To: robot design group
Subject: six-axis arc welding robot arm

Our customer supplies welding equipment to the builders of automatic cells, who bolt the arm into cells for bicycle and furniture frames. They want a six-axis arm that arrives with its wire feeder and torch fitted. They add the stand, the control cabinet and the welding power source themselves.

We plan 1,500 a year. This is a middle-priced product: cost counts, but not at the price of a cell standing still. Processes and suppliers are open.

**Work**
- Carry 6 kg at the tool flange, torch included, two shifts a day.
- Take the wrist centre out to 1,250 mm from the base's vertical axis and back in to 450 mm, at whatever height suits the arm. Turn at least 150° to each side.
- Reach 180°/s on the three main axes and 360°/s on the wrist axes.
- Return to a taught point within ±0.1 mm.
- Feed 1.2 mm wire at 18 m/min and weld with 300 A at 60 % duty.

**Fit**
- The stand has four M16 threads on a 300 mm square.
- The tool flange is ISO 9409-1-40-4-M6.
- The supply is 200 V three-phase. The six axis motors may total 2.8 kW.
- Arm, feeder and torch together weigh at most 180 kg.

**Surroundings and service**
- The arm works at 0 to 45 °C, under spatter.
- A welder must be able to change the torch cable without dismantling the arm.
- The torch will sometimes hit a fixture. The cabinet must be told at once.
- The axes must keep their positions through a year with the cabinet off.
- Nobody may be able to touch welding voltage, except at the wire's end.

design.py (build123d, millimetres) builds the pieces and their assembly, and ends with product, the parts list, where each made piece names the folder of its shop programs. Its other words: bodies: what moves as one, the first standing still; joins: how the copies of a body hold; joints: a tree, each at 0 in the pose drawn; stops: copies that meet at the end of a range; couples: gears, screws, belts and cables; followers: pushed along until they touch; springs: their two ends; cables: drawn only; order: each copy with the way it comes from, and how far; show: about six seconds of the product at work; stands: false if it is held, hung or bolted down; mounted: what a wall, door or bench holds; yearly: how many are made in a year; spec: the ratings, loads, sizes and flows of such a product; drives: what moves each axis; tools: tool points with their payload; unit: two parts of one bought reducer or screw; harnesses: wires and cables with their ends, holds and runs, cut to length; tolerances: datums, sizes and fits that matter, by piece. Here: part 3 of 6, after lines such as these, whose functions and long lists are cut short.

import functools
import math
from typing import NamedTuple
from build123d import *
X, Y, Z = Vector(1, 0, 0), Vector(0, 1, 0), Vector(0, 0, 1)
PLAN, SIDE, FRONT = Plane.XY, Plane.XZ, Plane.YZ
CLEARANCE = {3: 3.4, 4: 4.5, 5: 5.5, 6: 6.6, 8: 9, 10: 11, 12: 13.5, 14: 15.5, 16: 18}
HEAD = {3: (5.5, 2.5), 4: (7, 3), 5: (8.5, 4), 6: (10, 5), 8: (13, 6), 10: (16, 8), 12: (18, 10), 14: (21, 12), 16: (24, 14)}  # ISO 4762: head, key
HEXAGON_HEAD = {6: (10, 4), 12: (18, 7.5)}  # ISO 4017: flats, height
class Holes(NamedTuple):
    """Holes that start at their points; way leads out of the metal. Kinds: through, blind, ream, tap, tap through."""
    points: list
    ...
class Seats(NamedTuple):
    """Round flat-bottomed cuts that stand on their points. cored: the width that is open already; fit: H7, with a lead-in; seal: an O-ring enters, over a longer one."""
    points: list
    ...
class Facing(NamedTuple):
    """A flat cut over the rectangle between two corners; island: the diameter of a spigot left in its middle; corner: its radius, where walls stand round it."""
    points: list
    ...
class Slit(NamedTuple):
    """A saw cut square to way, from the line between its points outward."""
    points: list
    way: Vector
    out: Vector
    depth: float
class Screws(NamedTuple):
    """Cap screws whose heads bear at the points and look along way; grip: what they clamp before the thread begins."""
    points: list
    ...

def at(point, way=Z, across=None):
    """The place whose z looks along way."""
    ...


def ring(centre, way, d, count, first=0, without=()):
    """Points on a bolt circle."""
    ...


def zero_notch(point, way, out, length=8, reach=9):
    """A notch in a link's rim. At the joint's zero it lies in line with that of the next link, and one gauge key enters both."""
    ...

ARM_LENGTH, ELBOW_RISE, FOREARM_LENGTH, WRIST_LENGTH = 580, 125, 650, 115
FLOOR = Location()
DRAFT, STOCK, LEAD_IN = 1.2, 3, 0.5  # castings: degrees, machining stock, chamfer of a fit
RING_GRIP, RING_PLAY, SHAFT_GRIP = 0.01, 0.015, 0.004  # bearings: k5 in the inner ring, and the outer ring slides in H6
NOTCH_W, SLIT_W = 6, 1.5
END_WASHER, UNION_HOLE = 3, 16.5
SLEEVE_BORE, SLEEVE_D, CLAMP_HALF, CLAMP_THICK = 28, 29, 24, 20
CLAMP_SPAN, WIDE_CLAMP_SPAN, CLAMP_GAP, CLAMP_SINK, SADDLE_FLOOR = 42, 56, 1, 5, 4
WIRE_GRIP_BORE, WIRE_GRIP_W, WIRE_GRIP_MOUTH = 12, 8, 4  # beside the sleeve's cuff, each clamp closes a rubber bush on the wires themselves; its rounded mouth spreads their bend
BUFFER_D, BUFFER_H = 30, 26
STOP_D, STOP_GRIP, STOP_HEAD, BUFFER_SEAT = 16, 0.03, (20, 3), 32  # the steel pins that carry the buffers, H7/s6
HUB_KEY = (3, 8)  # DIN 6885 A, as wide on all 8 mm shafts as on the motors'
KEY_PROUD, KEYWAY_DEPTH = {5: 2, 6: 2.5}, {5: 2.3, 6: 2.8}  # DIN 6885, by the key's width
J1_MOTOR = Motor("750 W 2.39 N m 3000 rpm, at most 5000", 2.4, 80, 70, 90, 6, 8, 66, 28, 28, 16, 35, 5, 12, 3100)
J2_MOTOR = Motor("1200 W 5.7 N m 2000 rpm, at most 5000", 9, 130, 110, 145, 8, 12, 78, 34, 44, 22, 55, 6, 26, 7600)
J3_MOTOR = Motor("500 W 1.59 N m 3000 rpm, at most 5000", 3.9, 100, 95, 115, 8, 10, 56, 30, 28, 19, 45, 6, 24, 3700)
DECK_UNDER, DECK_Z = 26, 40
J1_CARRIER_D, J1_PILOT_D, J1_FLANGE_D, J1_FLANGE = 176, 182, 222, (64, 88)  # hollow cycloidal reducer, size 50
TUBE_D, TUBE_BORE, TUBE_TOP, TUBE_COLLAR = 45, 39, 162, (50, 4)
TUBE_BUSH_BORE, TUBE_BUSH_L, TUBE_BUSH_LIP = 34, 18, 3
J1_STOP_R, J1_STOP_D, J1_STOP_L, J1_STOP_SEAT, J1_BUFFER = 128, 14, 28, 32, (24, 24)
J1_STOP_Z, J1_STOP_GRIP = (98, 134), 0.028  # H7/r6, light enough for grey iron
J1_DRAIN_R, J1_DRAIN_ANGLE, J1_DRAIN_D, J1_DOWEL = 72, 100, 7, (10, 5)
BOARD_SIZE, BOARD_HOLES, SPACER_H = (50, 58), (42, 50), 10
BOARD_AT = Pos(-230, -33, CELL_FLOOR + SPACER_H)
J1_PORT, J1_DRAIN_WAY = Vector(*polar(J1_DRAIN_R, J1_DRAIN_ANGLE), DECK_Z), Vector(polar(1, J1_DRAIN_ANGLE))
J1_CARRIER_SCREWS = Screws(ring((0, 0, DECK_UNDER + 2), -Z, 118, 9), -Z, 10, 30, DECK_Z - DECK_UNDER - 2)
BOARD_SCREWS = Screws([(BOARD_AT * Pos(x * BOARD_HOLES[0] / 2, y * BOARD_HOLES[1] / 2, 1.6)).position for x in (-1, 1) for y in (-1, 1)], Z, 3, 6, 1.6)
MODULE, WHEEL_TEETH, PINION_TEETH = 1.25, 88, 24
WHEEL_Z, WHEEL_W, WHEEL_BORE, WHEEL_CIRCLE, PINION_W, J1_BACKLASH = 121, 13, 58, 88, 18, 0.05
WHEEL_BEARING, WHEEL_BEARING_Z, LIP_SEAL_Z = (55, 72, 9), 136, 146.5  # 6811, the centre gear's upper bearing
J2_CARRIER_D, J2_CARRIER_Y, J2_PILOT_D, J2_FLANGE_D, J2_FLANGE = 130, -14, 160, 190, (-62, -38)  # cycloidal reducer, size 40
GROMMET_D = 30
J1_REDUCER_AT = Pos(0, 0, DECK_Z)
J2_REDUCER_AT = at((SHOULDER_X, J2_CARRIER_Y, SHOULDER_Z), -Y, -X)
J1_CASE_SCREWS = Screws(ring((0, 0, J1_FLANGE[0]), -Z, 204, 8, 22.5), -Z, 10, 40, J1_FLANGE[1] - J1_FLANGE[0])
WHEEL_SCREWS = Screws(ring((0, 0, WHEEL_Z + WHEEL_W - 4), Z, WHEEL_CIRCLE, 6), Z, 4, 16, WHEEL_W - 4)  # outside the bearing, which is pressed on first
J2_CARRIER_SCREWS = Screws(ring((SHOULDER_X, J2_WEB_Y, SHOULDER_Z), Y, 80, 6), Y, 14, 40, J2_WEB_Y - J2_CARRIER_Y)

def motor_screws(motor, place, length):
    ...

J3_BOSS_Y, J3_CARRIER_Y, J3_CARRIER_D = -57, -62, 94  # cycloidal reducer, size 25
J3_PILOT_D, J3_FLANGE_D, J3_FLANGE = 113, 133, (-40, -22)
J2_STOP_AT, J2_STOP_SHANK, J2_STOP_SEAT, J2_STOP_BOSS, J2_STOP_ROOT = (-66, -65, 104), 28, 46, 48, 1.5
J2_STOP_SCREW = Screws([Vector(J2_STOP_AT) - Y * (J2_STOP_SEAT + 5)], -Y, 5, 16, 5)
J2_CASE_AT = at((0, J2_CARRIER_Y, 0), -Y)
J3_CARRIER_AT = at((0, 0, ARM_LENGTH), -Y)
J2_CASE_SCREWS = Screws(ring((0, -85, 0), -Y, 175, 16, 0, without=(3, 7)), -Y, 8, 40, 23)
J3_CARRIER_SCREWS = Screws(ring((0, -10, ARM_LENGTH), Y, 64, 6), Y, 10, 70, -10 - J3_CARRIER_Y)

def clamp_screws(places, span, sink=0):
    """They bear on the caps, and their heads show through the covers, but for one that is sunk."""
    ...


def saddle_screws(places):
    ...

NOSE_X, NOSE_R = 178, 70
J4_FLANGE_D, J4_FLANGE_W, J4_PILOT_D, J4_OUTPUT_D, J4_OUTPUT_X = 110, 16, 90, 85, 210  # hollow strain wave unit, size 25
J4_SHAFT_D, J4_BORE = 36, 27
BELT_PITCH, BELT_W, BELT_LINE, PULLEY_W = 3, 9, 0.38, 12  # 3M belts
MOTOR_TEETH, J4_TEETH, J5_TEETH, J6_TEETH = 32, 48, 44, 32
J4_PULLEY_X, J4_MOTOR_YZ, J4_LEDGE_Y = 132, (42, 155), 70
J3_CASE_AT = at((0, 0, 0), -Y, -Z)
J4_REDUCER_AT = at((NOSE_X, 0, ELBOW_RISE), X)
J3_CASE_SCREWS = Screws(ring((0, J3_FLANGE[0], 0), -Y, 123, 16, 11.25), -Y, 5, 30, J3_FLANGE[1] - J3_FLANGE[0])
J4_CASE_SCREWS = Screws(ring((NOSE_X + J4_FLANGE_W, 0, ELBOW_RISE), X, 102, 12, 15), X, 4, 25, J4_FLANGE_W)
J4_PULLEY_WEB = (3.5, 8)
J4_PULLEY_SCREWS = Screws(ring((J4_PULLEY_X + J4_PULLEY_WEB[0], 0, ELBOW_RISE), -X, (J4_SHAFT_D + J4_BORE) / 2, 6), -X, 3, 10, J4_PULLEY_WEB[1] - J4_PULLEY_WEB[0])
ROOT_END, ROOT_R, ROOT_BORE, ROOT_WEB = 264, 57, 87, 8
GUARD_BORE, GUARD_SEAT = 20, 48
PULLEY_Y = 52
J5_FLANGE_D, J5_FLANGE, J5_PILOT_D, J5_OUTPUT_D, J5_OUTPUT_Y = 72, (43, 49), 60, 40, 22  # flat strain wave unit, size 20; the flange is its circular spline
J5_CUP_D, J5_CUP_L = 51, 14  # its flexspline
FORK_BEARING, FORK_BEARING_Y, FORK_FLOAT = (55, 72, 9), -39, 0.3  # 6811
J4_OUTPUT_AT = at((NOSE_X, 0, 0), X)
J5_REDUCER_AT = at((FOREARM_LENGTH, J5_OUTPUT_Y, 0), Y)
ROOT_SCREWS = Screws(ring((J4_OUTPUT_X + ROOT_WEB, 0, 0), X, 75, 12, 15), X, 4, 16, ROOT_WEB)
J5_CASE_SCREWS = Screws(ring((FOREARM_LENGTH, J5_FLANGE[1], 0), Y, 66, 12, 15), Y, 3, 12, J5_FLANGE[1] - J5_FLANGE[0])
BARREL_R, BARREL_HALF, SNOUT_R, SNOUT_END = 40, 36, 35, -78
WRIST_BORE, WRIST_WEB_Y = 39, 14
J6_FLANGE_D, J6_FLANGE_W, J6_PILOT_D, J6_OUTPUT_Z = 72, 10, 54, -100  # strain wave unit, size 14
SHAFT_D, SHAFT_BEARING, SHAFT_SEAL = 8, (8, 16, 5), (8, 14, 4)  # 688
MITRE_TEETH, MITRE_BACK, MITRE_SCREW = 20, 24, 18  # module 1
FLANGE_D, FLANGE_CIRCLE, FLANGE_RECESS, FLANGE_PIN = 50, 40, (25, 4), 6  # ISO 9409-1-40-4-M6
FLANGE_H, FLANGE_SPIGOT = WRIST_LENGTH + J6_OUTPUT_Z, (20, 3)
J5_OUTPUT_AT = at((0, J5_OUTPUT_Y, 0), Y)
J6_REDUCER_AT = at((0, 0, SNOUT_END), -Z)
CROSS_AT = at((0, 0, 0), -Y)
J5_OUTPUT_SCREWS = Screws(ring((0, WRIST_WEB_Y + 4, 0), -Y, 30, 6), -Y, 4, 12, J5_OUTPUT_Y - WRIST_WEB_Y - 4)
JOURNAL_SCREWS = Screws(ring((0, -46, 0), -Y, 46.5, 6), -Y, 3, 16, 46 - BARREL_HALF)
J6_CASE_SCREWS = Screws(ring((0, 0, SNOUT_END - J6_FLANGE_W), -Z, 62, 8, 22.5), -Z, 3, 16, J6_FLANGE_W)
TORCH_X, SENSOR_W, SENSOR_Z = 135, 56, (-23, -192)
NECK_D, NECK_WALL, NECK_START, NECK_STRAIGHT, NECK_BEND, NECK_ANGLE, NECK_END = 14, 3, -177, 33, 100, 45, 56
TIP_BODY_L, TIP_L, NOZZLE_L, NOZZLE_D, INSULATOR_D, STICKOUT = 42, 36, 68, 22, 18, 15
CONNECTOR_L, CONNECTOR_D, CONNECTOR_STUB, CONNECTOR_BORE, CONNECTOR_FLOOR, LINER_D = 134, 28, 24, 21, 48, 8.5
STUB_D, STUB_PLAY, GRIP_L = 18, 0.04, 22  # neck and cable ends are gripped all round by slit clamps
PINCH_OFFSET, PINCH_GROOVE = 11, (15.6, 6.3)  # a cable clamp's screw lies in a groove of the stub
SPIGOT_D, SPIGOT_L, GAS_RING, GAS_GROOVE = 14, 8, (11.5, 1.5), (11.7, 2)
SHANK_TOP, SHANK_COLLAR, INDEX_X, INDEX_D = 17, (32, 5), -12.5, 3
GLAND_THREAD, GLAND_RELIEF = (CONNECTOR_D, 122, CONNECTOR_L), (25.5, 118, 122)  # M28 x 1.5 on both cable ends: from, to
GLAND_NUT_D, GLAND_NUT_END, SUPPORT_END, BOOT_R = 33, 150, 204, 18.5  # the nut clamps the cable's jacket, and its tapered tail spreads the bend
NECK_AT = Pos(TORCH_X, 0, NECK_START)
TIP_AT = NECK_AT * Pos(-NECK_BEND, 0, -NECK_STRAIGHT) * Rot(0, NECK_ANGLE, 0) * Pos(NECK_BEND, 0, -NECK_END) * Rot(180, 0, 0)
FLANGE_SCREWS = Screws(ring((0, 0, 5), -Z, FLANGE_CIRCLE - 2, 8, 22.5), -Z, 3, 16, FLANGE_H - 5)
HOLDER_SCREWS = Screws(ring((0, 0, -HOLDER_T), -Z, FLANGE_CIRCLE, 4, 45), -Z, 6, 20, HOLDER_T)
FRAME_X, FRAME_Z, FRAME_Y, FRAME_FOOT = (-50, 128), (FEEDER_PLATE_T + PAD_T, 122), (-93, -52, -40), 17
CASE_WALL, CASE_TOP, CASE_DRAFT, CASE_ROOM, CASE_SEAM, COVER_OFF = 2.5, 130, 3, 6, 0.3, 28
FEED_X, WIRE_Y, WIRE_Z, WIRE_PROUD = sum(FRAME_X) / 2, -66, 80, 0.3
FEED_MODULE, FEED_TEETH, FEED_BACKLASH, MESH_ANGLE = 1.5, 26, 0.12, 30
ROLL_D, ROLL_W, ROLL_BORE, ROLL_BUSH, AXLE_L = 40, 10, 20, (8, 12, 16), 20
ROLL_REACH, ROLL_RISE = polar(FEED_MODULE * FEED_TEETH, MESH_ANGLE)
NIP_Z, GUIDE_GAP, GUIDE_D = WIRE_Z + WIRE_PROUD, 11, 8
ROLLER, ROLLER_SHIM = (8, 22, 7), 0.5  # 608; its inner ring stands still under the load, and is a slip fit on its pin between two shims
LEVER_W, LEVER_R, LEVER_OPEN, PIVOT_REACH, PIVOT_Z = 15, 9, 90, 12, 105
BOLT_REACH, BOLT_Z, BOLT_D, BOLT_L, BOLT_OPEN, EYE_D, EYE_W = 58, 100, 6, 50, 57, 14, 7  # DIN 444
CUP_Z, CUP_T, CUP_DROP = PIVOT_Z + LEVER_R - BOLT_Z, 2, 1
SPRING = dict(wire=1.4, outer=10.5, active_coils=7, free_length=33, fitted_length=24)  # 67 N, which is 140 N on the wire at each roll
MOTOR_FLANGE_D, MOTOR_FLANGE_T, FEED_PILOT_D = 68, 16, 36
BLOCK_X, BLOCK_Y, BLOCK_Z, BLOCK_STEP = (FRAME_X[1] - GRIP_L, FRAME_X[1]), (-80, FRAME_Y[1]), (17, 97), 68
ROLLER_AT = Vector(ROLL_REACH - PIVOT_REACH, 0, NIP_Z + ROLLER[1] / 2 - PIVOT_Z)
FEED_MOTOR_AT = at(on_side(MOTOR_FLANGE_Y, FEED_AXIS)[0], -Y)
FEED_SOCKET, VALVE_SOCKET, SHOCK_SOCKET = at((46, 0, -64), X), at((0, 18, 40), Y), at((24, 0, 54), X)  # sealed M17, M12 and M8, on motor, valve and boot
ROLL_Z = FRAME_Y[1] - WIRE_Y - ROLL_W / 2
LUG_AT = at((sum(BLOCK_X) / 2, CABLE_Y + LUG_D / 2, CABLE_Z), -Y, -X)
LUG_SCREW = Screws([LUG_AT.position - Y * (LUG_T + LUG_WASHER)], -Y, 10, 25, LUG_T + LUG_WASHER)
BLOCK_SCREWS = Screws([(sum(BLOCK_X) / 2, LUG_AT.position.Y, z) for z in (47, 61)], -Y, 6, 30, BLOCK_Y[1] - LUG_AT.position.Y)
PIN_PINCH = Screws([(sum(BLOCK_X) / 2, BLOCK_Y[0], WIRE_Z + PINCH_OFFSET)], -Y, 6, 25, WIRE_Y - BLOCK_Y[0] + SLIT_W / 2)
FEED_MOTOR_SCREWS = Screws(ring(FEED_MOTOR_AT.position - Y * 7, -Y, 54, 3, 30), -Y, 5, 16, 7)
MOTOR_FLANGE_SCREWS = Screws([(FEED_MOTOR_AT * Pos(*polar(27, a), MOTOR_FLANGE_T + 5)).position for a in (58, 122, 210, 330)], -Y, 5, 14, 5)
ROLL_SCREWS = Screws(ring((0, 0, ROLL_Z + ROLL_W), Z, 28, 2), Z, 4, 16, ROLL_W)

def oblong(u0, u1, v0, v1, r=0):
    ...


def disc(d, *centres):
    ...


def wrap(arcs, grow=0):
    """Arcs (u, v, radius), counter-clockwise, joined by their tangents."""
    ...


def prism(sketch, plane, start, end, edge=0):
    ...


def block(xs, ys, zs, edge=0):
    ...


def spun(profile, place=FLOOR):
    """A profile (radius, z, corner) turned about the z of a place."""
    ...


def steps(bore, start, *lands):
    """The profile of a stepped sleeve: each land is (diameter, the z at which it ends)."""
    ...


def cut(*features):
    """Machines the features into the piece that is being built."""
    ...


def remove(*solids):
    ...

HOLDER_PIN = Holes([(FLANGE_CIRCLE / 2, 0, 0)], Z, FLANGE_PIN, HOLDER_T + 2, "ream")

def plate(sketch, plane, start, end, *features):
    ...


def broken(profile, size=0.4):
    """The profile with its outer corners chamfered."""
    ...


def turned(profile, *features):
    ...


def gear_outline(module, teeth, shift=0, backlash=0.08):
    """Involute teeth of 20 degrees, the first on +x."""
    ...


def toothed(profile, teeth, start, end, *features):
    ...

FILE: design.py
def flared(profile, by=1.8):
    """A sleeve's profile with both mouths eased for the wires that twist in it."""
    (r, start), *outside, (_, end) = profile
    flare = [(by, 0), (by / 3, 0.7 * by), (0, 2.2 * by)]
    return broken(outside + [(r + u, end - v) for u, v in flare] + [(r + u, start + v) for u, v in flare[::-1]])


TUBE_START = DECK_UNDER - 1
TUBE = flared(steps(TUBE_BORE, TUBE_START, (TUBE_D, DECK_Z - TUBE_COLLAR[1] - 0.2), (TUBE_COLLAR[0], DECK_Z - 0.2), (TUBE_D, TUBE_TOP)))
GUARD_TUBE = flared(steps(GUARD_BORE, J4_PULLEY_X - 4 - J4_OUTPUT_X, (J4_BORE - 3, 0.5), (GUARD_SEAT + 0.08, ROOT_WEB), (GUARD_SEAT + 6, ROOT_WEB + 8)), 1)
HUB_Z = WHEEL_BEARING_Z - WHEEL_Z
WHEEL = broken(steps(WHEEL_BORE, 0, (MODULE * (WHEEL_TEETH + 2), WHEEL_W), (WHEEL_BEARING[0] + 4, HUB_Z), (WHEEL_BEARING[0] + RING_GRIP, HUB_Z + WHEEL_BEARING[2]))[:-1]
               + [(TUBE_D / 2 + 1.5, HUB_Z + WHEEL_BEARING[2]), (TUBE_D / 2 + 1.5, 6.5), (WHEEL_BORE / 2, 6.5)])
WHEEL_HOLES = [WHEEL_SCREWS.seen_from(Pos(0, 0, WHEEL_Z)).sunk(4), WHEEL_SCREWS.seen_from(Pos(0, 0, WHEEL_Z)).clear()]
PINION = broken(steps(J1_MOTOR.shaft + 0.02, 0, (MODULE * (PINION_TEETH + 2), PINION_W)))
PINION_KEYWAY = J1_MOTOR.shaft / 2 + KEYWAY_DEPTH[J1_MOTOR.key]
PULLEY_MODULE, PULLEY_SHIFT = BELT_PITCH / math.pi, -0.3


STOP_L = BUFFER_H - 1
STOP_NECK = STOP_L - STOP_HEAD[1]  # the head keeps the buffer on
BUFFER_PIN = broken(steps(0, -BUFFER_SEAT, (STOP_D + STOP_GRIP, STOP_NECK), (STOP_HEAD[0], STOP_L)), 0.8)
J1_STOP_PIN = broken(steps(0, -J1_STOP_SEAT, (J1_STOP_D + J1_STOP_GRIP, J1_STOP_L)), 0.8)
J2_STOP_PIN = broken(steps(0, -J2_STOP_SEAT, (J2_STOP_SHANK - 0.03, 0), (STOP_HEAD[0], STOP_L)), 0.8)
J2_STOP_TAP = J2_STOP_SCREW.seen_from(at(J2_STOP_AT, Y)).tapped()


def make_j1_stop_pin():
    return turned(J1_STOP_PIN)


def make_j2_stop_pin():
    with BuildPart() as pin:
        add(turned(J2_STOP_PIN, J2_STOP_TAP))
        remove(spun([(STOP_D / 2, 0, J2_STOP_ROOT), (BUFFER_D / 2, 0), (BUFFER_D / 2, STOP_NECK), (STOP_D / 2, STOP_NECK)]))
    return pin.part


def make_buffer_pin():
    return turned(BUFFER_PIN)


def make_j1_tube():
    return turned(TUBE)


def make_j4_guard_tube():
    return turned(GUARD_TUBE)


def make_j1_wheel():
    return toothed(WHEEL, gear_outline(MODULE, WHEEL_TEETH, 0, J1_BACKLASH), 0, WHEEL_W, *WHEEL_HOLES)


def make_j1_pinion():
    with BuildPart() as pinion:
        add(toothed(PINION, gear_outline(MODULE, PINION_TEETH, 0, J1_BACKLASH), 0, PINION_W))
        remove(block((0, PINION_KEYWAY), (-J1_MOTOR.key / 2, J1_MOTOR.key / 2), (0, PINION_W)))
    return pinion.part


def pulley_r(teeth):
    return teeth * PULLEY_MODULE / 2 - BELT_LINE


def pulley_profile(teeth, bore):
    return broken(steps(bore + 0.02, 0, (2 * pulley_r(teeth), PULLEY_W)), 0.3)


def pulley_grubs(teeth, bore):
    return Holes([(pulley_r(teeth), 0, PULLEY_W / 2)], X, 4, pulley_r(teeth) - bore / 2 + 1, "tap through")


def pulley_teeth(teeth):  # grooves of the 3M form
    return gear_outline(PULLEY_MODULE, teeth, PULLEY_SHIFT, 0.2)


def with_keyway(hub):
    """The key carries the torque; the set screw, square to it, takes up the play."""
    with BuildPart() as part:
        add(hub)
        remove(block((-HUB_KEY[0] / 2, HUB_KEY[0] / 2), (0, SHAFT_D / 2 + 1.4), (0, MITRE_BACK)))
    return part.part


def make_j4_pulley():  # it is centred on the hollow shaft, and screwed to its end
    near, far = J4_PULLEY_WEB
    profile = steps(38, 0, (2 * pulley_r(J4_TEETH), PULLEY_W))[:-1] + [(J4_SHAFT_D / 2 + 0.01, PULLEY_W), (J4_SHAFT_D / 2 + 0.01, far), (J4_BORE / 2 - 0.5, far), (J4_BORE / 2 - 0.5, near), (19, near)]
    return toothed(profile, pulley_teeth(J4_TEETH), 0, PULLEY_W, J4_PULLEY_SCREWS.seen_from(J4_PULLEY_AT).clear())


def make_pulley(teeth):
    return with_keyway(toothed(pulley_profile(teeth, SHAFT_D), pulley_teeth(teeth), 0, PULLEY_W, pulley_grubs(teeth, SHAFT_D)))


JOURNAL_Z = (MITRE_BACK + 1, 50)
BEARING_Z = (JOURNAL_Z[0], JOURNAL_Z[1] - SHAFT_BEARING[2])
JOURNAL_BORE, JOURNAL_RING_Z, SHAFT_SEAL_Z = SHAFT_BEARING[1] + 0.01, 30, 40
JOURNAL = broken(steps(JOURNAL_BORE, JOURNAL_Z[0], (WRIST_BORE - 0.03, BARREL_HALF), (FORK_BEARING[0] + RING_GRIP, FORK_BEARING[2] - FORK_BEARING_Y + FORK_FLOAT), (FORK_BEARING[0] + 4, JOURNAL_Z[1]))
                 + [(JOURNAL_BORE / 2, BEARING_Z[1]), (SHAFT_SEAL[1] / 2, BEARING_Z[1]), (SHAFT_SEAL[1] / 2, BEARING_Z[0] + SHAFT_BEARING[2]), (JOURNAL_BORE / 2, BEARING_Z[0] + SHAFT_BEARING[2])])
JOURNAL_CUTS = [JOURNAL_SCREWS.seen_from(CROSS_AT).sunk(4), JOURNAL_SCREWS.seen_from(CROSS_AT).clear()]
SHAFT_Z = (9, PULLEY_Y + PULLEY_W)
CROSS_SHAFT = broken(steps(0, SHAFT_Z[0], (SHAFT_D + SHAFT_GRIP, SHAFT_Z[1])))
SHAFT_HUBS, KEY_FLOOR = (MITRE_SCREW, PULLEY_Y + PULLEY_W / 2), SHAFT_D / 2 - 1.8
SHAFT_CUTS = [Facing([(SHAFT_D / 2 - 0.5, -5, z - 3), (SHAFT_D / 2 - 0.5, 5, z + 3)], X, 0.5) for z in SHAFT_HUBS]
SHAFT_CUTS += [Facing([(s * HUB_KEY[0] / 2, KEY_FLOOR, z + s * HUB_KEY[1] / 2) for s in (-1, 1)], Y, 2, corner=HUB_KEY[0] / 2) for z in SHAFT_HUBS]
TOOL_FLANGE = broken([(0, FLANGE_RECESS[1]), (FLANGE_RECESS[0] / 2, FLANGE_RECESS[1])] + steps(FLANGE_RECESS[0], 0, (FLANGE_D, FLANGE_H), (FLANGE_SPIGOT[0] - 0.03, FLANGE_H + FLANGE_SPIGOT[1]))[:-1] + [(0, FLANGE_H + FLANGE_SPIGOT[1])])
FLANGE_CUTS = [zero_notch((3 - FLANGE_D / 2, 0, 0), -Z, -X), FLANGE_SCREWS.sunk(5, 6), FLANGE_SCREWS.clear(), HOLDER_SCREWS.tapped(FLANGE_H), HOLDER_PIN._replace(way=-Z, depth=FLANGE_H)]


def make_wrist_journal():
    return grooved(JOURNAL, WRIST_BORE, JOURNAL_RING_Z, *JOURNAL_CUTS)


def make_cross_shaft():
    return turned(CROSS_SHAFT, *SHAFT_CUTS)


def make_tool_flange():
    return turned(TOOL_FLANGE, *FLANGE_CUTS)


VEE_DEPTH, VEE_TIP, VEE_ANGLE = 1.4, 0.5, 40  # for a 1.2 mm wire
DRIVE_ROLL = broken(steps(ROLL_BORE + 0.1, 0, (ROLL_D, ROLL_W)))
ROLL_HOLES = ROLL_SCREWS.seen_from(Pos(0, 0, ROLL_Z)).clear()
FEED_GEAR_D, GEAR_FLOAT = FEED_MODULE * (FEED_TEETH + 2), 0.15
ROLL_GEAR = broken(steps(ROLL_BUSH[1] - 0.02, GEAR_FLOAT, (FEED_GEAR_D, ROLL_Z), (ROLL_BORE, AXLE_L - GEAR_FLOAT)))
ROLL_BUSH_Z = AXLE_L - GEAR_FLOAT - ROLL_BUSH[2]  # the bush is pressed in flush with the hub, and its end runs against the axle's head
ROLL_TAPS = ROLL_SCREWS.tapped(through=ROLL_Z)
FEED_SHAFT_D, FEED_KEY, FEED_PINION_Z, FEED_PINION_FACE = 10, (3, 6.4), 22, (6, 14)
FEED_PINION = broken(steps(FEED_SHAFT_D + 0.02, 0, (24, FEED_PINION_FACE[0]), (FEED_GEAR_D, FEED_PINION_FACE[1])))
FEED_KEYWAY = [Facing([(x, s * FEED_KEY[0] / 2, FEED_PINION_FACE[1] / 2 - up.Z / 2) for x, s in ((2, -1), (FEED_KEY[1] + FEED_KEY[0] / 2, 1))], up, FEED_PINION_FACE[1] / 2 + 0.5, corner=FEED_KEY[0] / 2) for up in (Z, -Z)]
MOTOR_FLANGE = broken(steps(FEED_PILOT_D + 0.05, 0, (MOTOR_FLANGE_D, MOTOR_FLANGE_T), (FEED_PILOT_D - 0.03, MOTOR_FLANGE_T + 4))[:-1] + [(12, MOTOR_FLANGE_T + 4), (12, 9), (FEED_PILOT_D / 2 + 0.025, 9)])
MOTOR_FLANGE_CUTS = [FEED_MOTOR_SCREWS.seen_from(FEED_MOTOR_AT).sunk(9), FEED_MOTOR_SCREWS.seen_from(FEED_MOTOR_AT).clear(), MOTOR_FLANGE_SCREWS.seen_from(FEED_MOTOR_AT).tapped()]
SPRING_CUP = broken(steps(BOLT_D + 0.2, EYE_D / 2 + CUP_DROP - CUP_Z, (8.2, 0), (12, CUP_T)), 0.2)
STUB_R, SPIGOT_R = (STUB_D - STUB_PLAY) / 2, SPIGOT_D / 2 - 0.05
CABLE_END = [(STUB_R, -CONNECTOR_STUB), (STUB_R, 0), (11, 0), (11, 40), *steps(CONNECTOR_BORE, 46, (CONNECTOR_D, GLAND_RELIEF[1]), GLAND_RELIEF[::2], GLAND_THREAD[::2])[1:], (CONNECTOR_BORE / 2, CONNECTOR_FLOOR), (LINER_D / 2, CONNECTOR_FLOOR)]
POWER_PIN = broken([(LINER_D / 2, -CONNECTOR_STUB), *CABLE_END])[:-2] + CABLE_END[-1:]
CONNECTOR = broken([(LINER_D / 2, -CONNECTOR_STUB - SPIGOT_L), (SPIGOT_R, -CONNECTOR_STUB - SPIGOT_L), (SPIGOT_R, -CONNECTOR_STUB), *CABLE_END])[:-2] + CABLE_END[-1:]
CONNECTOR_RING_Z, SHANK_RING_Z = -CONNECTOR_STUB - SPIGOT_L / 2, SHANK_TOP + SPIGOT_L / 2
STUB_GROOVE, CONNECTOR_GROOVE, SHANK_GROOVE = ((d, z - w / 2, z + w / 2) for (d, w), z in ((PINCH_GROOVE, -GRIP_L / 2), (GAS_GROOVE, CONNECTOR_RING_Z), (GAS_GROOVE, SHANK_RING_Z)))
GAS_PORT = Screws([(11, 0, 15)], X, 6, 6, 0)
GUIDE_THREAD = (10, 3 - CONNECTOR_STUB, 10 - CONNECTOR_STUB)  # M10 in the power pin: from, to
PIN_TAPS = [GAS_PORT.tapped(through=8), Holes([(0, 0, -CONNECTOR_STUB)], -Z, GUIDE_THREAD[0], 12.5, "tap")]
LINER, LINER_SEAT, LINER_SEAL = 4, 16, (-11, 8)
# Wire guides: z runs with the wire. Their noses reach in between the rolls, and each mouth is a 60 degree funnel
NOSE_D, NOSE_L, GUIDE_BORE, FUNNEL_D, INLET_FUNNEL_D = 5.6, 4, 2.5, 4.8, 6.5
GUIDE_R, GUIDE_HALF, GUIDE_END = GUIDE_D / 2 - 0.02, round(ROLL_REACH - GUIDE_GAP), round(FRAME_X[1] - FEED_X - ROLL_REACH - GUIDE_GAP)
INLET_GUIDE = [(GUIDE_BORE / 2, 12), (GUIDE_R - 0.3, 12), (GUIDE_R, 12.3), (GUIDE_R, GUIDE_END - NOSE_L), (NOSE_D / 2, GUIDE_END), (GUIDE_BORE / 2, GUIDE_END)]
CENTRE_GUIDE = [(GUIDE_BORE / 2, -GUIDE_HALF), (NOSE_D / 2, -GUIDE_HALF), (GUIDE_R, NOSE_L - GUIDE_HALF), (GUIDE_R, GUIDE_HALF - NOSE_L), (NOSE_D / 2, GUIDE_HALF), (GUIDE_BORE / 2, GUIDE_HALF)]
GUIDE_WAY = [(LINER / 2 + 0.05, GUIDE_THREAD[2]), (LINER / 2 + 0.05, GUIDE_THREAD[2] - LINER_SEAT), (GUIDE_BORE / 2, GUIDE_THREAD[2] - LINER_SEAT), (GUIDE_BORE / 2, -GUIDE_END)]
OUTLET_GUIDE = [(NOSE_D / 2, -GUIDE_END), (GUIDE_R, NOSE_L - GUIDE_END)] + broken(steps(0, -GUIDE_END, (2 * GUIDE_R, -CONNECTOR_STUB - 4), (12, -CONNECTOR_STUB), (8, GUIDE_THREAD[1]), GUIDE_THREAD[::2]))[3:-1] + GUIDE_WAY
NECK_BORE = NECK_D - 2 * NECK_WALL
SHANK_SEAT = SENSOR_Z[1] - NECK_START
SHANK_END = SHANK_SEAT - SHANK_COLLAR[1]
NECK_SHANK = broken(steps(NECK_BORE, SHANK_END, (SHANK_COLLAR[0], SHANK_SEAT), (2 * STUB_R, SHANK_TOP), (2 * SPIGOT_R, SHANK_TOP + SPIGOT_L)))
SHANK_CUTS = [Seats([(0, 0, 0)], -Z, NECK_D + 0.1, -SHANK_END, fit=True),
              Holes([(INDEX_X, 0, SHANK_END)], -Z, INDEX_D - 0.02, SHANK_COLLAR[1], "ream")]  # the brazing jig sets the pin in the plane of the bend
TIP_THREAD = (12, 14, 28)  # M12 for the insulator: from, to
NECK_THREAD, NECK_RELIEF, TIP_COLLAR, TIP_FLATS = (10, -11, -3), (8, -3, 0), (16, 11), 14  # the tip body is a wear part: M10 draws its collar onto the neck's end
NECK_MOUTH = Plane(NECK_AT.inverse() * TIP_AT)
NECK_TAP = Holes([NECK_MOUTH.origin], NECK_MOUTH.z_dir, NECK_THREAD[0], 3 - NECK_THREAD[1], "tap")
TIP_BODY = broken(steps(5, NECK_THREAD[1], NECK_THREAD[::2], NECK_RELIEF[::2], TIP_COLLAR, (9.6, TIP_THREAD[1]), TIP_THREAD[::2], (9.6, TIP_BODY_L))[:-1] + [(3, TIP_BODY_L), (3, TIP_BODY_L - 8), (2.5, TIP_BODY_L - 8)])
TIP_FLAT_CUTS = [Facing([(s * TIP_FLATS / 2, -9, TIP_COLLAR[1] - 2), (s * (TIP_FLATS / 2 + 10), 9, TIP_COLLAR[1] - 2)], -Z, TIP_COLLAR[1] - 2, corner=4.5) for s in (-1, 1)]
# Hood, sensor, collar cap, neck sleeve and nozzle insulator meet or overlap, so that nothing live is bare between cable and contact tip.
COLLAR_CAP = broken(steps(SHANK_COLLAR[0] + 0.2, 0, (SHANK_COLLAR[0] + 4, SHANK_COLLAR[1] + 3), (NECK_D + 6, 16))[:-1]
                    + [(NECK_D / 2 + 0.8, 16), (NECK_D / 2 + 0.8, SHANK_COLLAR[1] + 0.2), (SHANK_COLLAR[0] / 2 + 0.1, SHANK_COLLAR[1] + 0.2)])
GAS_HOLES = [Holes([(s * 4.8, 0, TIP_BODY_L - 11)], X * s, 2.5, 3) for s in (-1, 1)]
NOZZLE_THREAD = (INSULATOR_D, 17, 28)  # M18 x 1: from, to
INSULATOR = broken(steps(TIP_COLLAR[0] + 0.2, -8, (NOZZLE_D, 15), (16.6, NOZZLE_THREAD[1]), NOZZLE_THREAD[::2])[:-1] + [(TIP_THREAD[0] / 2, TIP_THREAD[2]), (TIP_THREAD[0] / 2, TIP_COLLAR[1]), (TIP_COLLAR[0] / 2 + 0.1, TIP_COLLAR[1])])
NOZZLE = [(INSULATOR_D / 2, 15), (NOZZLE_D / 2, 15), (NOZZLE_D / 2, NOZZLE_L - 6), (NOZZLE_D / 2 - 2, NOZZLE_L + 12), (7.5, NOZZLE_L + 12), (7.5, NOZZLE_L - 8), (8.5, NOZZLE_L - 8), (8.5, 31), (INSULATOR_D / 2, 31)]


def make_drive_roll():
    with BuildPart() as roll:
        add(spun(DRIVE_ROLL))
        remove(spun([(ROLL_D / 2 - VEE_DEPTH + h, ROLL_W / 2 + s * (VEE_TIP / 2 + h * math.tan(math.radians(VEE_ANGLE / 2)))) for h, s in ((0, -1), (2, -1), (2, 1), (0, 1))]))
        cut(ROLL_HOLES)
    return roll.part


def feed_teeth():
    return gear_outline(FEED_MODULE, FEED_TEETH, 0, FEED_BACKLASH)


def make_roll_gear():
    return toothed(ROLL_GEAR, feed_teeth(), 0, ROLL_Z, ROLL_TAPS)


def make_feed_pinion():
    return toothed(FEED_PINION, feed_teeth(), *FEED_PINION_FACE, *FEED_KEYWAY)


def make_motor_flange():
    return turned(MOTOR_FLANGE, *MOTOR_FLANGE_CUTS)


def make_spring_cup():
    return turned(SPRING_CUP)


# The lever's origin is its pivot. Its fork runs on past the bolt, so that the cup must climb 0.7 mm to swing off.
FORK_X, FORK_SLOT = BOLT_REACH - PIVOT_REACH, 8.4
LEVER_OUTLINE = [(0, 0, LEVER_R), (ROLLER_AT.X, ROLLER_AT.Z, 8), (ROLLER_AT.X + 13, LEVER_R - 10, -4), (FORK_X + 4, LEVER_R - 3, 3)]  # arcs
LEVER_HOLES = [Holes([p - Y * LEVER_W / 2], -Y, d, LEVER_W, "ream") for p, d in ((Vector(), 8.03), (ROLLER_AT, 7.98))]
LEVER_SLOTS = [Facing([(ROLLER_AT.X + s * 14, s * (ROLLER[2] / 2 + ROLLER_SHIM), ROLLER_AT.Z + 12) for s in (-1, 1)], -Z, 20, corner=ROLLER[2] / 2 + ROLLER_SHIM),
               Facing([(FORK_X - FORK_SLOT / 2 + 0.1, -FORK_SLOT / 2, LEVER_R - 7), (FORK_X + 13, FORK_SLOT / 2, LEVER_R - 7)], Z, 7, corner=3.5)]


def lever_blank():
    return prism(wrap(LEVER_OUTLINE), SIDE, -LEVER_W / 2, LEVER_W / 2)


def make_pressure_lever():
    with BuildPart() as lever:
        add(lever_blank())
        cut(*LEVER_SLOTS, *LEVER_HOLES)
    return lever.part


BLOCK_CUTS = [
    Facing([(BLOCK_X[0] - 7, LUG_AT.position.Y, BLOCK_Z[0] - 7), (BLOCK_X[1] + 7, LUG_AT.position.Y, BLOCK_STEP)], -Y, LUG_AT.position.Y - BLOCK_Y[0], corner=6.5),
    LUG_SCREW.tapped(through=BLOCK_SCREWS.grip), BLOCK_SCREWS.clear(), PIN_PINCH.clear(-SLIT_W), PIN_PINCH.tapped(through=BLOCK_Y[1] - WIRE_Y),
    Seats([(BLOCK_X[0] - 0.5, WIRE_Y, WIRE_Z)], X, STUB_D, GRIP_L + 0.5, fit=True), Slit([(x, WIRE_Y, WIRE_Z + 5) for x in BLOCK_X], -Y, Z, BLOCK_Z[1] - WIRE_Z),
]


def make_power_block():
    with BuildPart() as clamp:
        add(block(BLOCK_X, BLOCK_Y, BLOCK_Z))
        cut(*BLOCK_CUTS)
    return clamp.part


def make_pressure_spring():  # the room that its coils take
    return spun(steps(SPRING["outer"] - 2 * SPRING["wire"], 0, (SPRING["outer"], SPRING["fitted_length"])))


def wire_guide(profile, funnel):
    mouth = min(z for _, z in profile)
    with BuildPart() as guide:
        add(spun(profile))
        remove(spun([(0, mouth), (funnel / 2, mouth), (0, mouth + funnel / 2 * math.sqrt(3))]))
    return guide.part


def make_inlet_guide():
    return wire_guide(INLET_GUIDE, INLET_FUNNEL_D)


def make_centre_guide():
    return wire_guide(CENTRE_GUIDE, FUNNEL_D)


def make_outlet_guide():
    return wire_guide(OUTLET_GUIDE, FUNNEL_D)


def necked(profile, grooves, *features):
    with BuildPart() as piece:
        add(turned(profile, *features))
        remove(*[spun(steps(d, start, (STUB_D + 1, end))) for d, start, end in grooves])
    return piece.part


def make_cable_connector():
    return necked(CONNECTOR, [STUB_GROOVE, CONNECTOR_GROOVE])


def make_power_pin():
    return necked(POWER_PIN, [STUB_GROOVE], *PIN_TAPS)


def make_neck_shank():
    return necked(NECK_SHANK, [SHANK_GROOVE], *SHANK_CUTS)


def neck_tube(d, bore, start=0):
    with BuildPart() as neck:
        with BuildLine(SIDE):
            shank = Line((0, -start), (0, -NECK_STRAIGHT))
            bend = JernArc(shank @ 1, shank % 1, NECK_BEND, -NECK_ANGLE)
            Line(bend @ 1, bend @ 1 + (bend % 1) * NECK_END)
        with BuildSketch(PLAN.offset(-start)):
            Circle(d / 2)
            Circle(bore / 2, mode=Mode.SUBTRACT)
        sweep()
    return neck.part


def make_torch_neck():
    with BuildPart() as neck:
        add(neck_tube(NECK_D, NECK_BORE))
        cut(NECK_TAP)
    return neck.part


def make_collar_cap():
    return turned(COLLAR_CAP)


def make_tip_body():
    return turned(TIP_BODY, *TIP_FLAT_CUTS, *GAS_HOLES)


def make_gas_diffuser():  # the nozzle shuts it in; its baffle keeps spatter from the tip body's gas holes
    baffle = (TIP_BODY_L + 1, TIP_BODY_L + 4)
    return turned(steps(14, TIP_THREAD[2], (16.7, NOZZLE_L - 8.3)) + [(7, baffle[1]), (4.1, baffle[1]), (4.1, baffle[0]), (7, baffle[0])], Holes(ring((0, 0, baffle[1]), Z, 11.6, 6), Z, 2.2, 3))


def make_nozzle_insulator():
    return turned(INSULATOR)


def make_gas_nozzle():
    return turned(NOZZLE)


def clamp_bar(span):
    return block((-span / 2 - 7, span / 2 + 7), (0, CLAMP_HALF), (-CLAMP_THICK / 2, CLAMP_THICK / 2))


def clamp_cuts(span):  # the trough is 0.4 short of a half round, so that a pair squeezes sleeve and bush
    own = saddle_screws([FLOOR])
    return [Seats([(0, -0.4, -CLAMP_THICK / 2 - 0.5)], Z, SLEEVE_D, CLAMP_THICK + 0.5), Holes([(s * span / 2, 0, 0) for s in (-1, 1)], -Y, CLEARANCE[5], CLAMP_HALF),
            own.sunk(CLAMP_HALF - SADDLE_FLOOR), own.clear()]


@functools.cache
def make_clamp_half(span=CLAMP_SPAN):
    with BuildPart() as half:
        add(clamp_bar(span))
        cut(*clamp_cuts(span))
    return half.part

CAP_SINK = Seats(clamp_screws([FLOOR], CLAMP_SPAN, CLAMP_SINK).seen_from(Rot(0, 0, 180)).points[1:], Y, 9.5, CLAMP_SINK)


def make_turret_clamp_cap():
    with BuildPart() as cap:
        add(make_clamp_half())
        cut(CAP_SINK)
    return cap.part


def make_battery_board():
    holes = Holes(BOARD_SCREWS.seen_from(BOARD_AT).points, Z, 3.2, 1.6)
    return plate(oblong(-BOARD_SIZE[0] / 2, BOARD_SIZE[0] / 2, -BOARD_SIZE[1] / 2, BOARD_SIZE[1] / 2), PLAN, 0, 1.6, holes)


# ================================================================ bought parts
def hexagon(across):
    with BuildSketch() as sketch:
        RegularPolygon(across / 2, 6, major_radius=False)
    return sketch.sketch


@functools.cache
def make_cap_screw(d, length):
    head, key = HEAD[d]
    with BuildPart() as screw:
        add(spun([(0, -length), (d / 2 - 0.4, -length), (d / 2, 0.4 - length), (d / 2, 0), (head / 2, 0), (head / 2, 0.9 * d), (0.45 * head, d), (0, d)]))
        remove(prism(hexagon(key), PLAN, 0.45 * d, d))
    return screw.part


@functools.cache
def make_set_screw(d, length):
    with BuildPart() as screw:
        add(spun([(0, -length), (d / 2 - 0.5, -length), (d / 2, 0.5 - length), (d / 2, 0), (0, 0)]))
        remove(prism(hexagon(d / 2), PLAN, 0, -0.4 * length))
    return screw.part


def screws(frame, *patterns, make=make_cap_screw):
    return [frame * at(p, s.way) * make(s.d, s.length) for s in patterns for p in s.points]


@functools.cache
def sleeve(bore, d, height):
    return spun(steps(bore, 0, (d, height)))


def bearing_ring(size, outer):
    bore, d, width = size
    race = bore + (d - bore) * 0.325
    return sleeve(race + 0.1, d, width) if outer else sleeve(bore, race, width)


def thin_bearing_ring(size, outer):  # the row of balls is drawn as a rib on the inner ring
    bore, d, width = size
    race, row = bore + (d - bore) * 0.4, (0.3 * width, 0.7 * width)
    return spun(steps(race + 0.1, 0, (d, width)) + raceway(race, *row) if outer else steps(bore, 0, (race, row[0]), (race + 4, row[1]), (race, width)))


def o_ring(bore, cord):
    with BuildPart() as rubber:
        Torus((bore + cord) / 2, cord / 2)
    return rubber.part


def groove_of(d, z):
    """The groove for a 2 mm O-ring in a pilot: its floor, from, to."""
    return d - 3.2, z - 1.4, z + 1.4


def ring_groove(d, z):
    floor, start, end = groove_of(d, z)
    return spun(steps(floor, start, (d + 1, end)))


def motor_section(m):
    with BuildSketch() as section:
        Rectangle(m.flange, m.flange)
        Rectangle(m.circle - HEAD[m.screw][0] - 1, m.circle - HEAD[m.screw][0] - 1, rotation=45, mode=Mode.INTERSECT)
        fillet(section.vertices(), m.flange / 25)
    return section.sketch


def rotor_d(m):
    return round(0.52 * m.flange)


def motor_sockets(m):
    """Mouths of the power and the encoder socket, and the way their plugs come out."""
    if m.box > 20:
        side = 1 if m is J2_MOTOR else -1
        return [Vector(m.flange / 2 + m.box / 2 + 1, side * 20, -m.stator + z) for z in (16, -14)], Y * side
    return [Vector(m.flange / 2 + m.box, 0, -m.stator + z) for z in (4, -12)], X


def make_stator(m):
    with BuildPart() as stator:
        add(prism(oblong(-m.flange / 2, m.flange / 2, -m.flange / 2, m.flange / 2, m.flange / 16), PLAN, 0, -m.plate))
        add(prism(motor_section(m), PLAN, -m.plate, -m.stator))
        add(spun(broken(steps(0, -1, (m.pilot, 5 if m.large else 2.5)))))
        remove(spun(steps(0, -m.stator, (rotor_d(m) + 1, -m.plate), (m.shaft + 0.06, 6))))
        cut(motor_screws(m, FLOOR, 0).clear())
    return stator.part


def make_brake(m):
    half = 20 if m.box > 20 else 10
    with BuildPart() as brake:
        add(prism(motor_section(m), PLAN, -m.stator, -m.stator - m.brake, m.flange / 40))
        add(block((m.flange / 2, m.flange / 2 + m.box), (-half, half), (-m.stator - m.brake + 4, -m.stator + 1.5 * half - 3)))
        remove(spun(steps(0, -m.stator - m.brake, (m.shaft + 0.06, -m.stator - 10), (rotor_d(m) + 9, -m.stator - 5), (m.shaft + 2, -m.stator))))
    return brake.part


def make_encoder(m):
    back = -m.stator - m.brake
    d = max(0.62 * m.flange, 36)
    return spun([(0, back - m.encoder), (d / 2, back - m.encoder, 4), (d / 2, back), (d / 2 - 3, back), (d / 2 - 3, back - 12), (0, back - 12)])


PINION_SCREW = Screws([(0, 0, J1_MOTOR.reach + 1 + END_WASHER)], Z, 5, 16, 1 + END_WASHER)
INPUT_GEAR_END = 101  # a draw bolt pulls each input gear down on the end of its motor's shaft
END_SCREWS = {J1_MOTOR: PINION_SCREW, **{m: Screws([(0, 0, INPUT_GEAR_END)], Z, 6, INPUT_GEAR_END - m.reach + 14, INPUT_GEAR_END - m.reach) for m in (J2_MOTOR, J3_MOTOR)}}


def make_hub_key():
    with BuildSketch() as key:
        SlotOverall(HUB_KEY[1], HUB_KEY[0], rotation=90)
    return prism(key.sketch, SIDE, KEY_FLOOR, KEY_FLOOR + HUB_KEY[0])


def keyed(profile, z, mode=Mode.ADD):
    """A shaft whose 8 mm end has a key, or the seat for one, and a flat for the set screw."""
    with BuildPart() as shaft:
        add(spun(profile))
        remove(block((SHAFT_D / 2 - 0.5, SHAFT_D), (-SHAFT_D, SHAFT_D), (z - 3, z + 3)))
        add(Pos(0, 0, z) * make_hub_key(), mode=mode)
    return shaft.part


def make_rotor(m):
    back, d = -m.stator - m.brake, m.shaft
    profile = steps(0, back - 8, (26, back - 6), (d, -m.stator - 9.5), (rotor_d(m) + 7, -m.stator - 5.5), (d, 3 - m.stator), (rotor_d(m), -m.plate - 3), (d, m.reach))  # code disc, brake disc, magnets, shaft
    if not m.large:
        return keyed(profile, m.reach - PULLEY_W / 2)
    with BuildPart() as rotor:
        add(spun(profile))
        chamfer(rotor.edges().sort_by(Axis.Z)[-1], LEAD_IN)
        add(block((0, d / 2 + KEY_PROUD[m.key]), (-m.key / 2, m.key / 2), (m.reach - d, m.reach - 1)))
        if m is J1_MOTOR:  # the pinion is screwed against a shoulder
            add(spun(steps(0, 6, (d + 3, m.reach + 1 - PINION_W))))
        cut(END_SCREWS[m].tapped())
    return rotor.part


# Reducers: z leads from the motor's side toward the load, but in J1 and J5 toward the motor's side. Their gear sets are standard sizes; flanges, threads and input shafts are
# ordered to this drawing, as is usual for a robot's series. Teeth, cranks and rollers are left out
J1_CARRIER_TAPS = J1_CARRIER_SCREWS.seen_from(J1_REDUCER_AT).tapped()
J1_GEAR_TAPS = WHEEL_SCREWS.seen_from(J1_REDUCER_AT).tapped()
J2_CARRIER_TAPS = J2_CARRIER_SCREWS.seen_from(J2_REDUCER_AT).tapped()
J4_OUTPUT_TAPS = ROOT_SCREWS.seen_from(J4_OUTPUT_AT).tapped()
J5_OUTPUT_TAPS = J5_OUTPUT_SCREWS.seen_from(J5_OUTPUT_AT).tapped()
J6_OUTPUT_AT = at((0, 0, WRIST_LENGTH + SNOUT_END), -Z)
J6_OUTPUT_TAPS = FLANGE_SCREWS.seen_from(J6_OUTPUT_AT).tapped()
J4_SHAFT_TAPS = J4_PULLEY_SCREWS.seen_from(J4_REDUCER_AT).tapped()
J1_RING_Z, J2_RING_Z, J3_RING_Z, J6_RING_Z = 55, 53, 12, -14
J5_CUP_Z = J5_FLANGE[1] - J5_OUTPUT_Y - J5_CUP_L
CARRIER_RING_Z, J3_CARRIER_RING_Z = 3, 59.5


def raceway(d, start, end):
    """The groove in a case's bore in which the output's crossed rollers run."""
    r = d / 2 + 0.05
    return [(r, end + 0.1), (r + 2, end + 0.1), (r + 2, start - 0.1), (r, start - 0.1)]


def grooved(profile, d, z, *features):
    with BuildPart() as part:
        add(turned(profile, *features))
        remove(ring_groove(d, z))
    return part.part


def make_j1_carrier():
    port = J1_PORT - Z * DECK_Z
    with BuildPart() as carrier:
        add(spun(steps(48, 0, (J1_CARRIER_D, 7), (160, 56.1), (168, 64))[:-1] + [(30, 64), (30, 56.1), (39.05, 56.1), (39.05, 46), (24, 46)]))
        add(spun(broken(steps(0, -J1_DOWEL[1], (J1_DOWEL[0], 1))), Pos(port)))
        cut(J1_CARRIER_TAPS, Holes([port - Z * J1_DOWEL[1]], -Z, J1_DRAIN_D, 64 + J1_DOWEL[1]))
    return carrier.part


def make_j1_case():
    low, high = (z - DECK_Z for z in J1_FLANGE)
    return grooved(steps(160.1, 7.1, (J1_PILOT_D, low), (J1_FLANGE_D, high), (J1_PILOT_D, 62))[:-1] + [(84.05, 62), (84.05, 56), (80.05, 56)], J1_PILOT_D, J1_RING_Z, J1_CASE_SCREWS.seen_from(J1_REDUCER_AT).clear())


def make_j1_centre_gear():  # with the bearing that keeps it in the carrier
    top = WHEEL_Z - DECK_Z
    return turned(steps(49, 46.1, (78, 56), (59.9, 64.1), (80, top - 12), (WHEEL_CIRCLE + 10, top), (WHEEL_BORE - 0.03, top + 6)), J1_GEAR_TAPS)


def make_j2_carrier():
    return grooved(steps(38, 0, (J2_CARRIER_D, 8), (140, 12), (124, 26.1), (136, 34))[:-1] + [(10.05, 34), (10.05, 27), (19, 27)], J2_CARRIER_D, CARRIER_RING_Z, J2_CARRIER_TAPS)


def make_j2_case():  # its gear set turns with the carrier, but is drawn as one with the case
    high, low = (J2_CARRIER_Y - y for y in J2_FLANGE)
    return grooved(steps(124.1, 12.1, (J2_PILOT_D, low), (J2_FLANGE_D, high), (J2_PILOT_D, 56), (125, 70))[:-1] + [(10.05, 70), (10.05, 34.1), (68.05, 34.1), (68.05, 26), (62.05, 26)], J2_PILOT_D, J2_RING_Z, J2_CASE_TAPS)


J2_CASE_TAPS = J2_CASE_SCREWS.seen_from(J2_CASE_AT).tapped(J2_FLANGE[1] - J2_FLANGE[0])


def make_j3_carrier():
    bolts = J3_CARRIER_SCREWS.seen_from(J3_CARRIER_AT)
    return grooved(steps(34, 0, (92, 3.9), (88, 55.1), (J3_CARRIER_D, -J3_CARRIER_Y))[:-1] + [(8.05, -J3_CARRIER_Y), (8.05, 11), (17, 11)], J3_CARRIER_D, J3_CARRIER_RING_Z, bolts.sunk(10), bolts.clear())


def make_j3_case():
    high, low = (-y for y in J3_FLANGE)
    return grooved(steps(88.1, 4, (J3_PILOT_D, low), (J3_FLANGE_D, high), (J3_PILOT_D, 55)), J3_PILOT_D, J3_RING_Z, J3_CASE_SCREWS.seen_from(J3_CASE_AT).clear())


def make_input_gear(m, stem):
    bore, hole = m.shaft / 2 + 0.01, CLEARANCE[6] / 2
    with BuildPart() as gear:
        add(spun(broken(steps(2 * bore, m.reach - 24, (m.shaft + 12, m.reach + 7), (stem, INPUT_GEAR_END))[:-1] + [(hole, INPUT_GEAR_END), (hole, m.reach), (bore, m.reach)], LEAD_IN)))
        remove(block((0, m.shaft / 2 + KEYWAY_DEPTH[m.key]), (-m.key / 2, m.key / 2), (0, m.reach)))
    return gear.part


def make_j4_case():
    return turned(steps(J4_SHAFT_D + 0.1, -26, (60, -12), (J4_PILOT_D, 0), (J4_FLANGE_D, J4_FLANGE_W))[:-1] + [(40.05, J4_FLANGE_W), *raceway(80, 4, 10), (40.05, 0), (J4_SHAFT_D / 2 + 0.05, 0)], J4_CASE_SCREWS.seen_from(J4_REDUCER_AT).clear())


def make_j4_output():
    end = J4_OUTPUT_X - NOSE_X
    return turned(steps(62, 0.1, (80, 4), (84, 10), (80, J4_FLANGE_W + 0.1), (J4_OUTPUT_D, end))[:-1] + [(J4_SHAFT_D / 2 + 0.05, end), (J4_SHAFT_D / 2 + 0.05, 22), (31, 22)], J4_OUTPUT_TAPS)


def make_j4_wave_generator():
    return turned(steps(J4_BORE, J4_PULLEY_X + J4_PULLEY_WEB[1] - NOSE_X, (J4_SHAFT_D, 0.1), (44, 10), (61, 21.9), (J4_SHAFT_D, 31)), J4_SHAFT_TAPS)


def make_j5_case():
    low, high = (y - J5_OUTPUT_Y for y in J5_FLANGE)
    room = [(4.03, high + 2), (4.03, high), (J5_CUP_D / 2 + 0.1, high), (J5_CUP_D / 2 + 0.1, low), (J5_CUP_D / 2 + 1, low), (J5_CUP_D / 2 + 1, J5_CUP_Z - 1), (23.05, J5_CUP_Z - 1)]
    return turned(steps(46.1, 4, (J5_PILOT_D, low), (J5_FLANGE_D, high), (J5_PILOT_D - 2, high + 2))[:-1] + room + raceway(46, 6, 10), J5_CASE_SCREWS.seen_from(J5_REDUCER_AT).clear())


def make_j5_output():
    rim = J5_CUP_Z + J5_CUP_L - 0.1
    return turned(steps(0, 0, (J5_OUTPUT_D, 4), (46, 6), (50, 10), (46, J5_CUP_Z), (J5_CUP_D, rim))[:-1] + [(J5_CUP_D / 2 - 1, rim), (J5_CUP_D / 2 - 1, J5_CUP_Z + 3), (0, J5_CUP_Z + 3)], J5_OUTPUT_TAPS)


def make_j5_wave_generator():
    start = PULLEY_Y - J5_OUTPUT_Y
    return keyed(steps(0, J5_CUP_Z + 3.1, (16, J5_FLANGE[0] - J5_OUTPUT_Y), (J5_CUP_D - 2.2, J5_CUP_Z + J5_CUP_L - 0.1), (SHAFT_D, start + PULLEY_W)), start + PULLEY_W / 2)


def make_j6_case():
    return grooved(steps(SHAFT_D + 3.06, -44, (22, -28), (J6_PILOT_D, 0), (J6_FLANGE_D, J6_FLANGE_W), (55, 17))[:-1] + [(23.05, 17), *raceway(46, 3, 8), (23.05, -14), (5.53, -14)], J6_PILOT_D, J6_RING_Z, J6_CASE_SCREWS.seen_from(J6_REDUCER_AT).clear())


def make_j6_output():
    end = SNOUT_END - J6_OUTPUT_Z
    return turned([(0, 0), (18, 0), (18, -13.9), (23, -13.9), (23, 3), (25, 3), (25, 8), (23, 8), (23, 17.1), (26, 17.1), (26, end), (FLANGE_SPIGOT[0] / 2, end), (FLANGE_SPIGOT[0] / 2, end - 4), (0, end - 4)], J6_OUTPUT_TAPS)


def make_j6_wave_generator():
    shoulder = SNOUT_END + MITRE_BACK + 1  # with a shim, it sets the mitre gear's mounting distance
    return keyed(steps(0, SNOUT_END + SHAFT_Z[0], (SHAFT_D, shoulder), (SHAFT_D + 3, -13.9), (35, -0.1)), SNOUT_END + MITRE_SCREW, Mode.SUBTRACT)


MITRE_TAP = Holes([(8, 0, MITRE_SCREW)], X, 4, 5, "tap through")


def make_mitre_gear():
    """Module 1, with the apex of its pitch cone at the origin."""
    r, slant = MITRE_TEETH / 2, math.sqrt(0.5)
    flank = [(-1.4, 0.8), (-0.6, 0.8), (0, 0.68), (0.5, 0.5), (1, 0.24)]  # height over the pitch cone, half thickness
    heel = [Vector(r + h * slant, s * w, r - h * slant) for s in (1, -1) for h, w in flank[::s]]
    tooth = Solid.make_loft([Wire.make_polygon([p * f for p in heel]) for f in (1, 0.68)], ruled=True)
    root = (r - 1.25 * slant, r + 1.25 * slant)
    with BuildPart() as gear:
        add(spun([(4.01, 0.7 * root[1]), (0.7 * root[0], 0.7 * root[1]), (0.99 * root[0], 0.99 * root[1]), (8, 13), (8, MITRE_BACK), (4.01, MITRE_BACK)]))
        add([Rot(0, 0, 360 * k / MITRE_TEETH) * tooth for k in range(MITRE_TEETH)])
        cut(MITRE_TAP)
    return with_keyway(gear.part)


def make_motor_pulley():
    r = pulley_r(MOTOR_TEETH)
    profile = steps(SHAFT_D + 0.02, 0, (2 * r + 5, 1), (2 * r, PULLEY_W - 1), (2 * r + 5, PULLEY_W))
    return with_keyway(toothed(profile, pulley_teeth(MOTOR_TEETH), 1, PULLEY_W - 1, pulley_grubs(MOTOR_TEETH, SHAFT_D)))


def make_belt(teeth, centres):
    """The motor pulley lies at the origin, the driven one on +x."""
    pulleys = [(0, 0, pulley_r(MOTOR_TEETH)), (centres, 0, pulley_r(teeth))]
    with BuildPart() as belt:
        with BuildSketch(PLAN.offset((PULLEY_W - BELT_W) / 2)):
            add(wrap(pulleys, 1.3))
            add(wrap(pulleys, 0.02), mode=Mode.SUBTRACT)
        extrude(amount=BELT_W)
    return belt.part


def clamps(places, span):
    """All saddles, then all caps."""
    return [p * Rot(0, 0, turn) * make_clamp_half(span) for turn in (0, 180) for p in places]


def make_buffer():
    head, seat = STOP_HEAD[0] / 2 + 0.2, STOP_NECK
    return spun([(STOP_D / 2 - 0.1, 0), (BUFFER_D / 2, 0, 2), (BUFFER_D / 2, BUFFER_H, 3), (head, BUFFER_H), (head, seat), (STOP_D / 2 - 0.1, seat)])


def make_tube_bush():
    r, seat = TUBE_BUSH_BORE / 2, TUBE_BORE / 2 + 0.04  # its barbs are left out
    return spun([(r, -TUBE_BUSH_L, 1), (seat, -TUBE_BUSH_L, 1), (seat, 0), (TUBE_D / 2, 0), (TUBE_D / 2, TUBE_BUSH_LIP, 1), (r, TUBE_BUSH_LIP, 4)])


def make_wire_grip():
    r, face = WIRE_GRIP_BORE / 2, CLAMP_THICK / 2
    return spun([(r, face - WIRE_GRIP_W, WIRE_GRIP_MOUTH), (SLEEVE_D / 2, face - WIRE_GRIP_W), (SLEEVE_D / 2, face), (16, face), (16, face + 3), (r, face + 3, 1)])


def make_hexagon_bolt(d, length):
    flats, height = HEXAGON_HEAD[d]
    with BuildPart() as bolt:
        add(prism(hexagon(flats), PLAN, 0, height))
        add(spun([(0, 0), (d, 0), (d, 0.45 * d), (0.7 * d, height), (0, height)]), mode=Mode.INTERSECT)
        add(spun(steps(0, -length, (d, 0))))
    return bolt.part


def make_grommet(sheet, bore=7, d=GROMMET_D):
    return spun(steps(bore, -2.5, (1.15 * d, 0), (d, sheet), (1.15 * d, sheet + 2.5)))


def round_socket(mouth, d):
    """The threaded collar of a sealed round socket, with its insert."""
    return spun([(0, -6), (d / 2, -6), (d / 2, 0), (d / 2 - 1.5, 0), (d / 2 - 1.5, -1), (0, -1)], mouth)


def boot(start, *swell):
    neck, barrel, nut = (0.97 * r for r in (11, CONNECTOR_D / 2, GLAND_NUT_D / 2))  # it is stretched on
    return spun([(neck, start), (15, start, 2), *swell, (BOOT_R, CONNECTOR_L), (nut, CONNECTOR_L), (nut, GLAND_RELIEF[1]), (barrel, GLAND_RELIEF[1]), (barrel, 46), (neck, 40)])


def make_cable_boot():
    with BuildPart() as rubber:
        add(boot(CASE_ROOM + 0.5, (20, 44, 20)))
        add(round_socket(SHOCK_SOCKET, 8))
        cut(Seats(GAS_PORT.below(4), X, 12, 15))
    return rubber.part


def make_torch_boot():
    return boot(0.5, (BOOT_R, 8, 8))


def make_sensor_hood():
    """It is pulled down over the cable clamp and its screw."""
    return spun([(25.8, 0), (27.5, 0), (27.5, 18, 10), (BOOT_R + 1.5, 34, 6), (BOOT_R + 1.5, 44), (BOOT_R - 0.3, 44), (BOOT_R - 0.3, 33), (25.8, 17.5)])


def make_cable_support():
    r, seat = 10, CONNECTOR_L + 0.5
    with BuildPart() as gland:  # cap nut, clamping insert and tail
        add(spun([(CONNECTOR_D / 2, GLAND_THREAD[1]), (GLAND_NUT_D / 2, GLAND_THREAD[1], 1), (GLAND_NUT_D / 2, GLAND_NUT_END, 1), (r + 4.5, GLAND_NUT_END), (r + 1.5, SUPPORT_END),
                  (r + 0.1, SUPPORT_END), (r + 0.1, GLAND_NUT_END), (r - 0.3, GLAND_NUT_END - 2), (r - 0.3, seat), (CONNECTOR_D / 2, seat)]))
        add(prism(hexagon(GLAND_NUT_D + 1) - disc(GLAND_NUT_D - 4), PLAN, CONNECTOR_L + 2, GLAND_NUT_END - 3))
    return gland.part
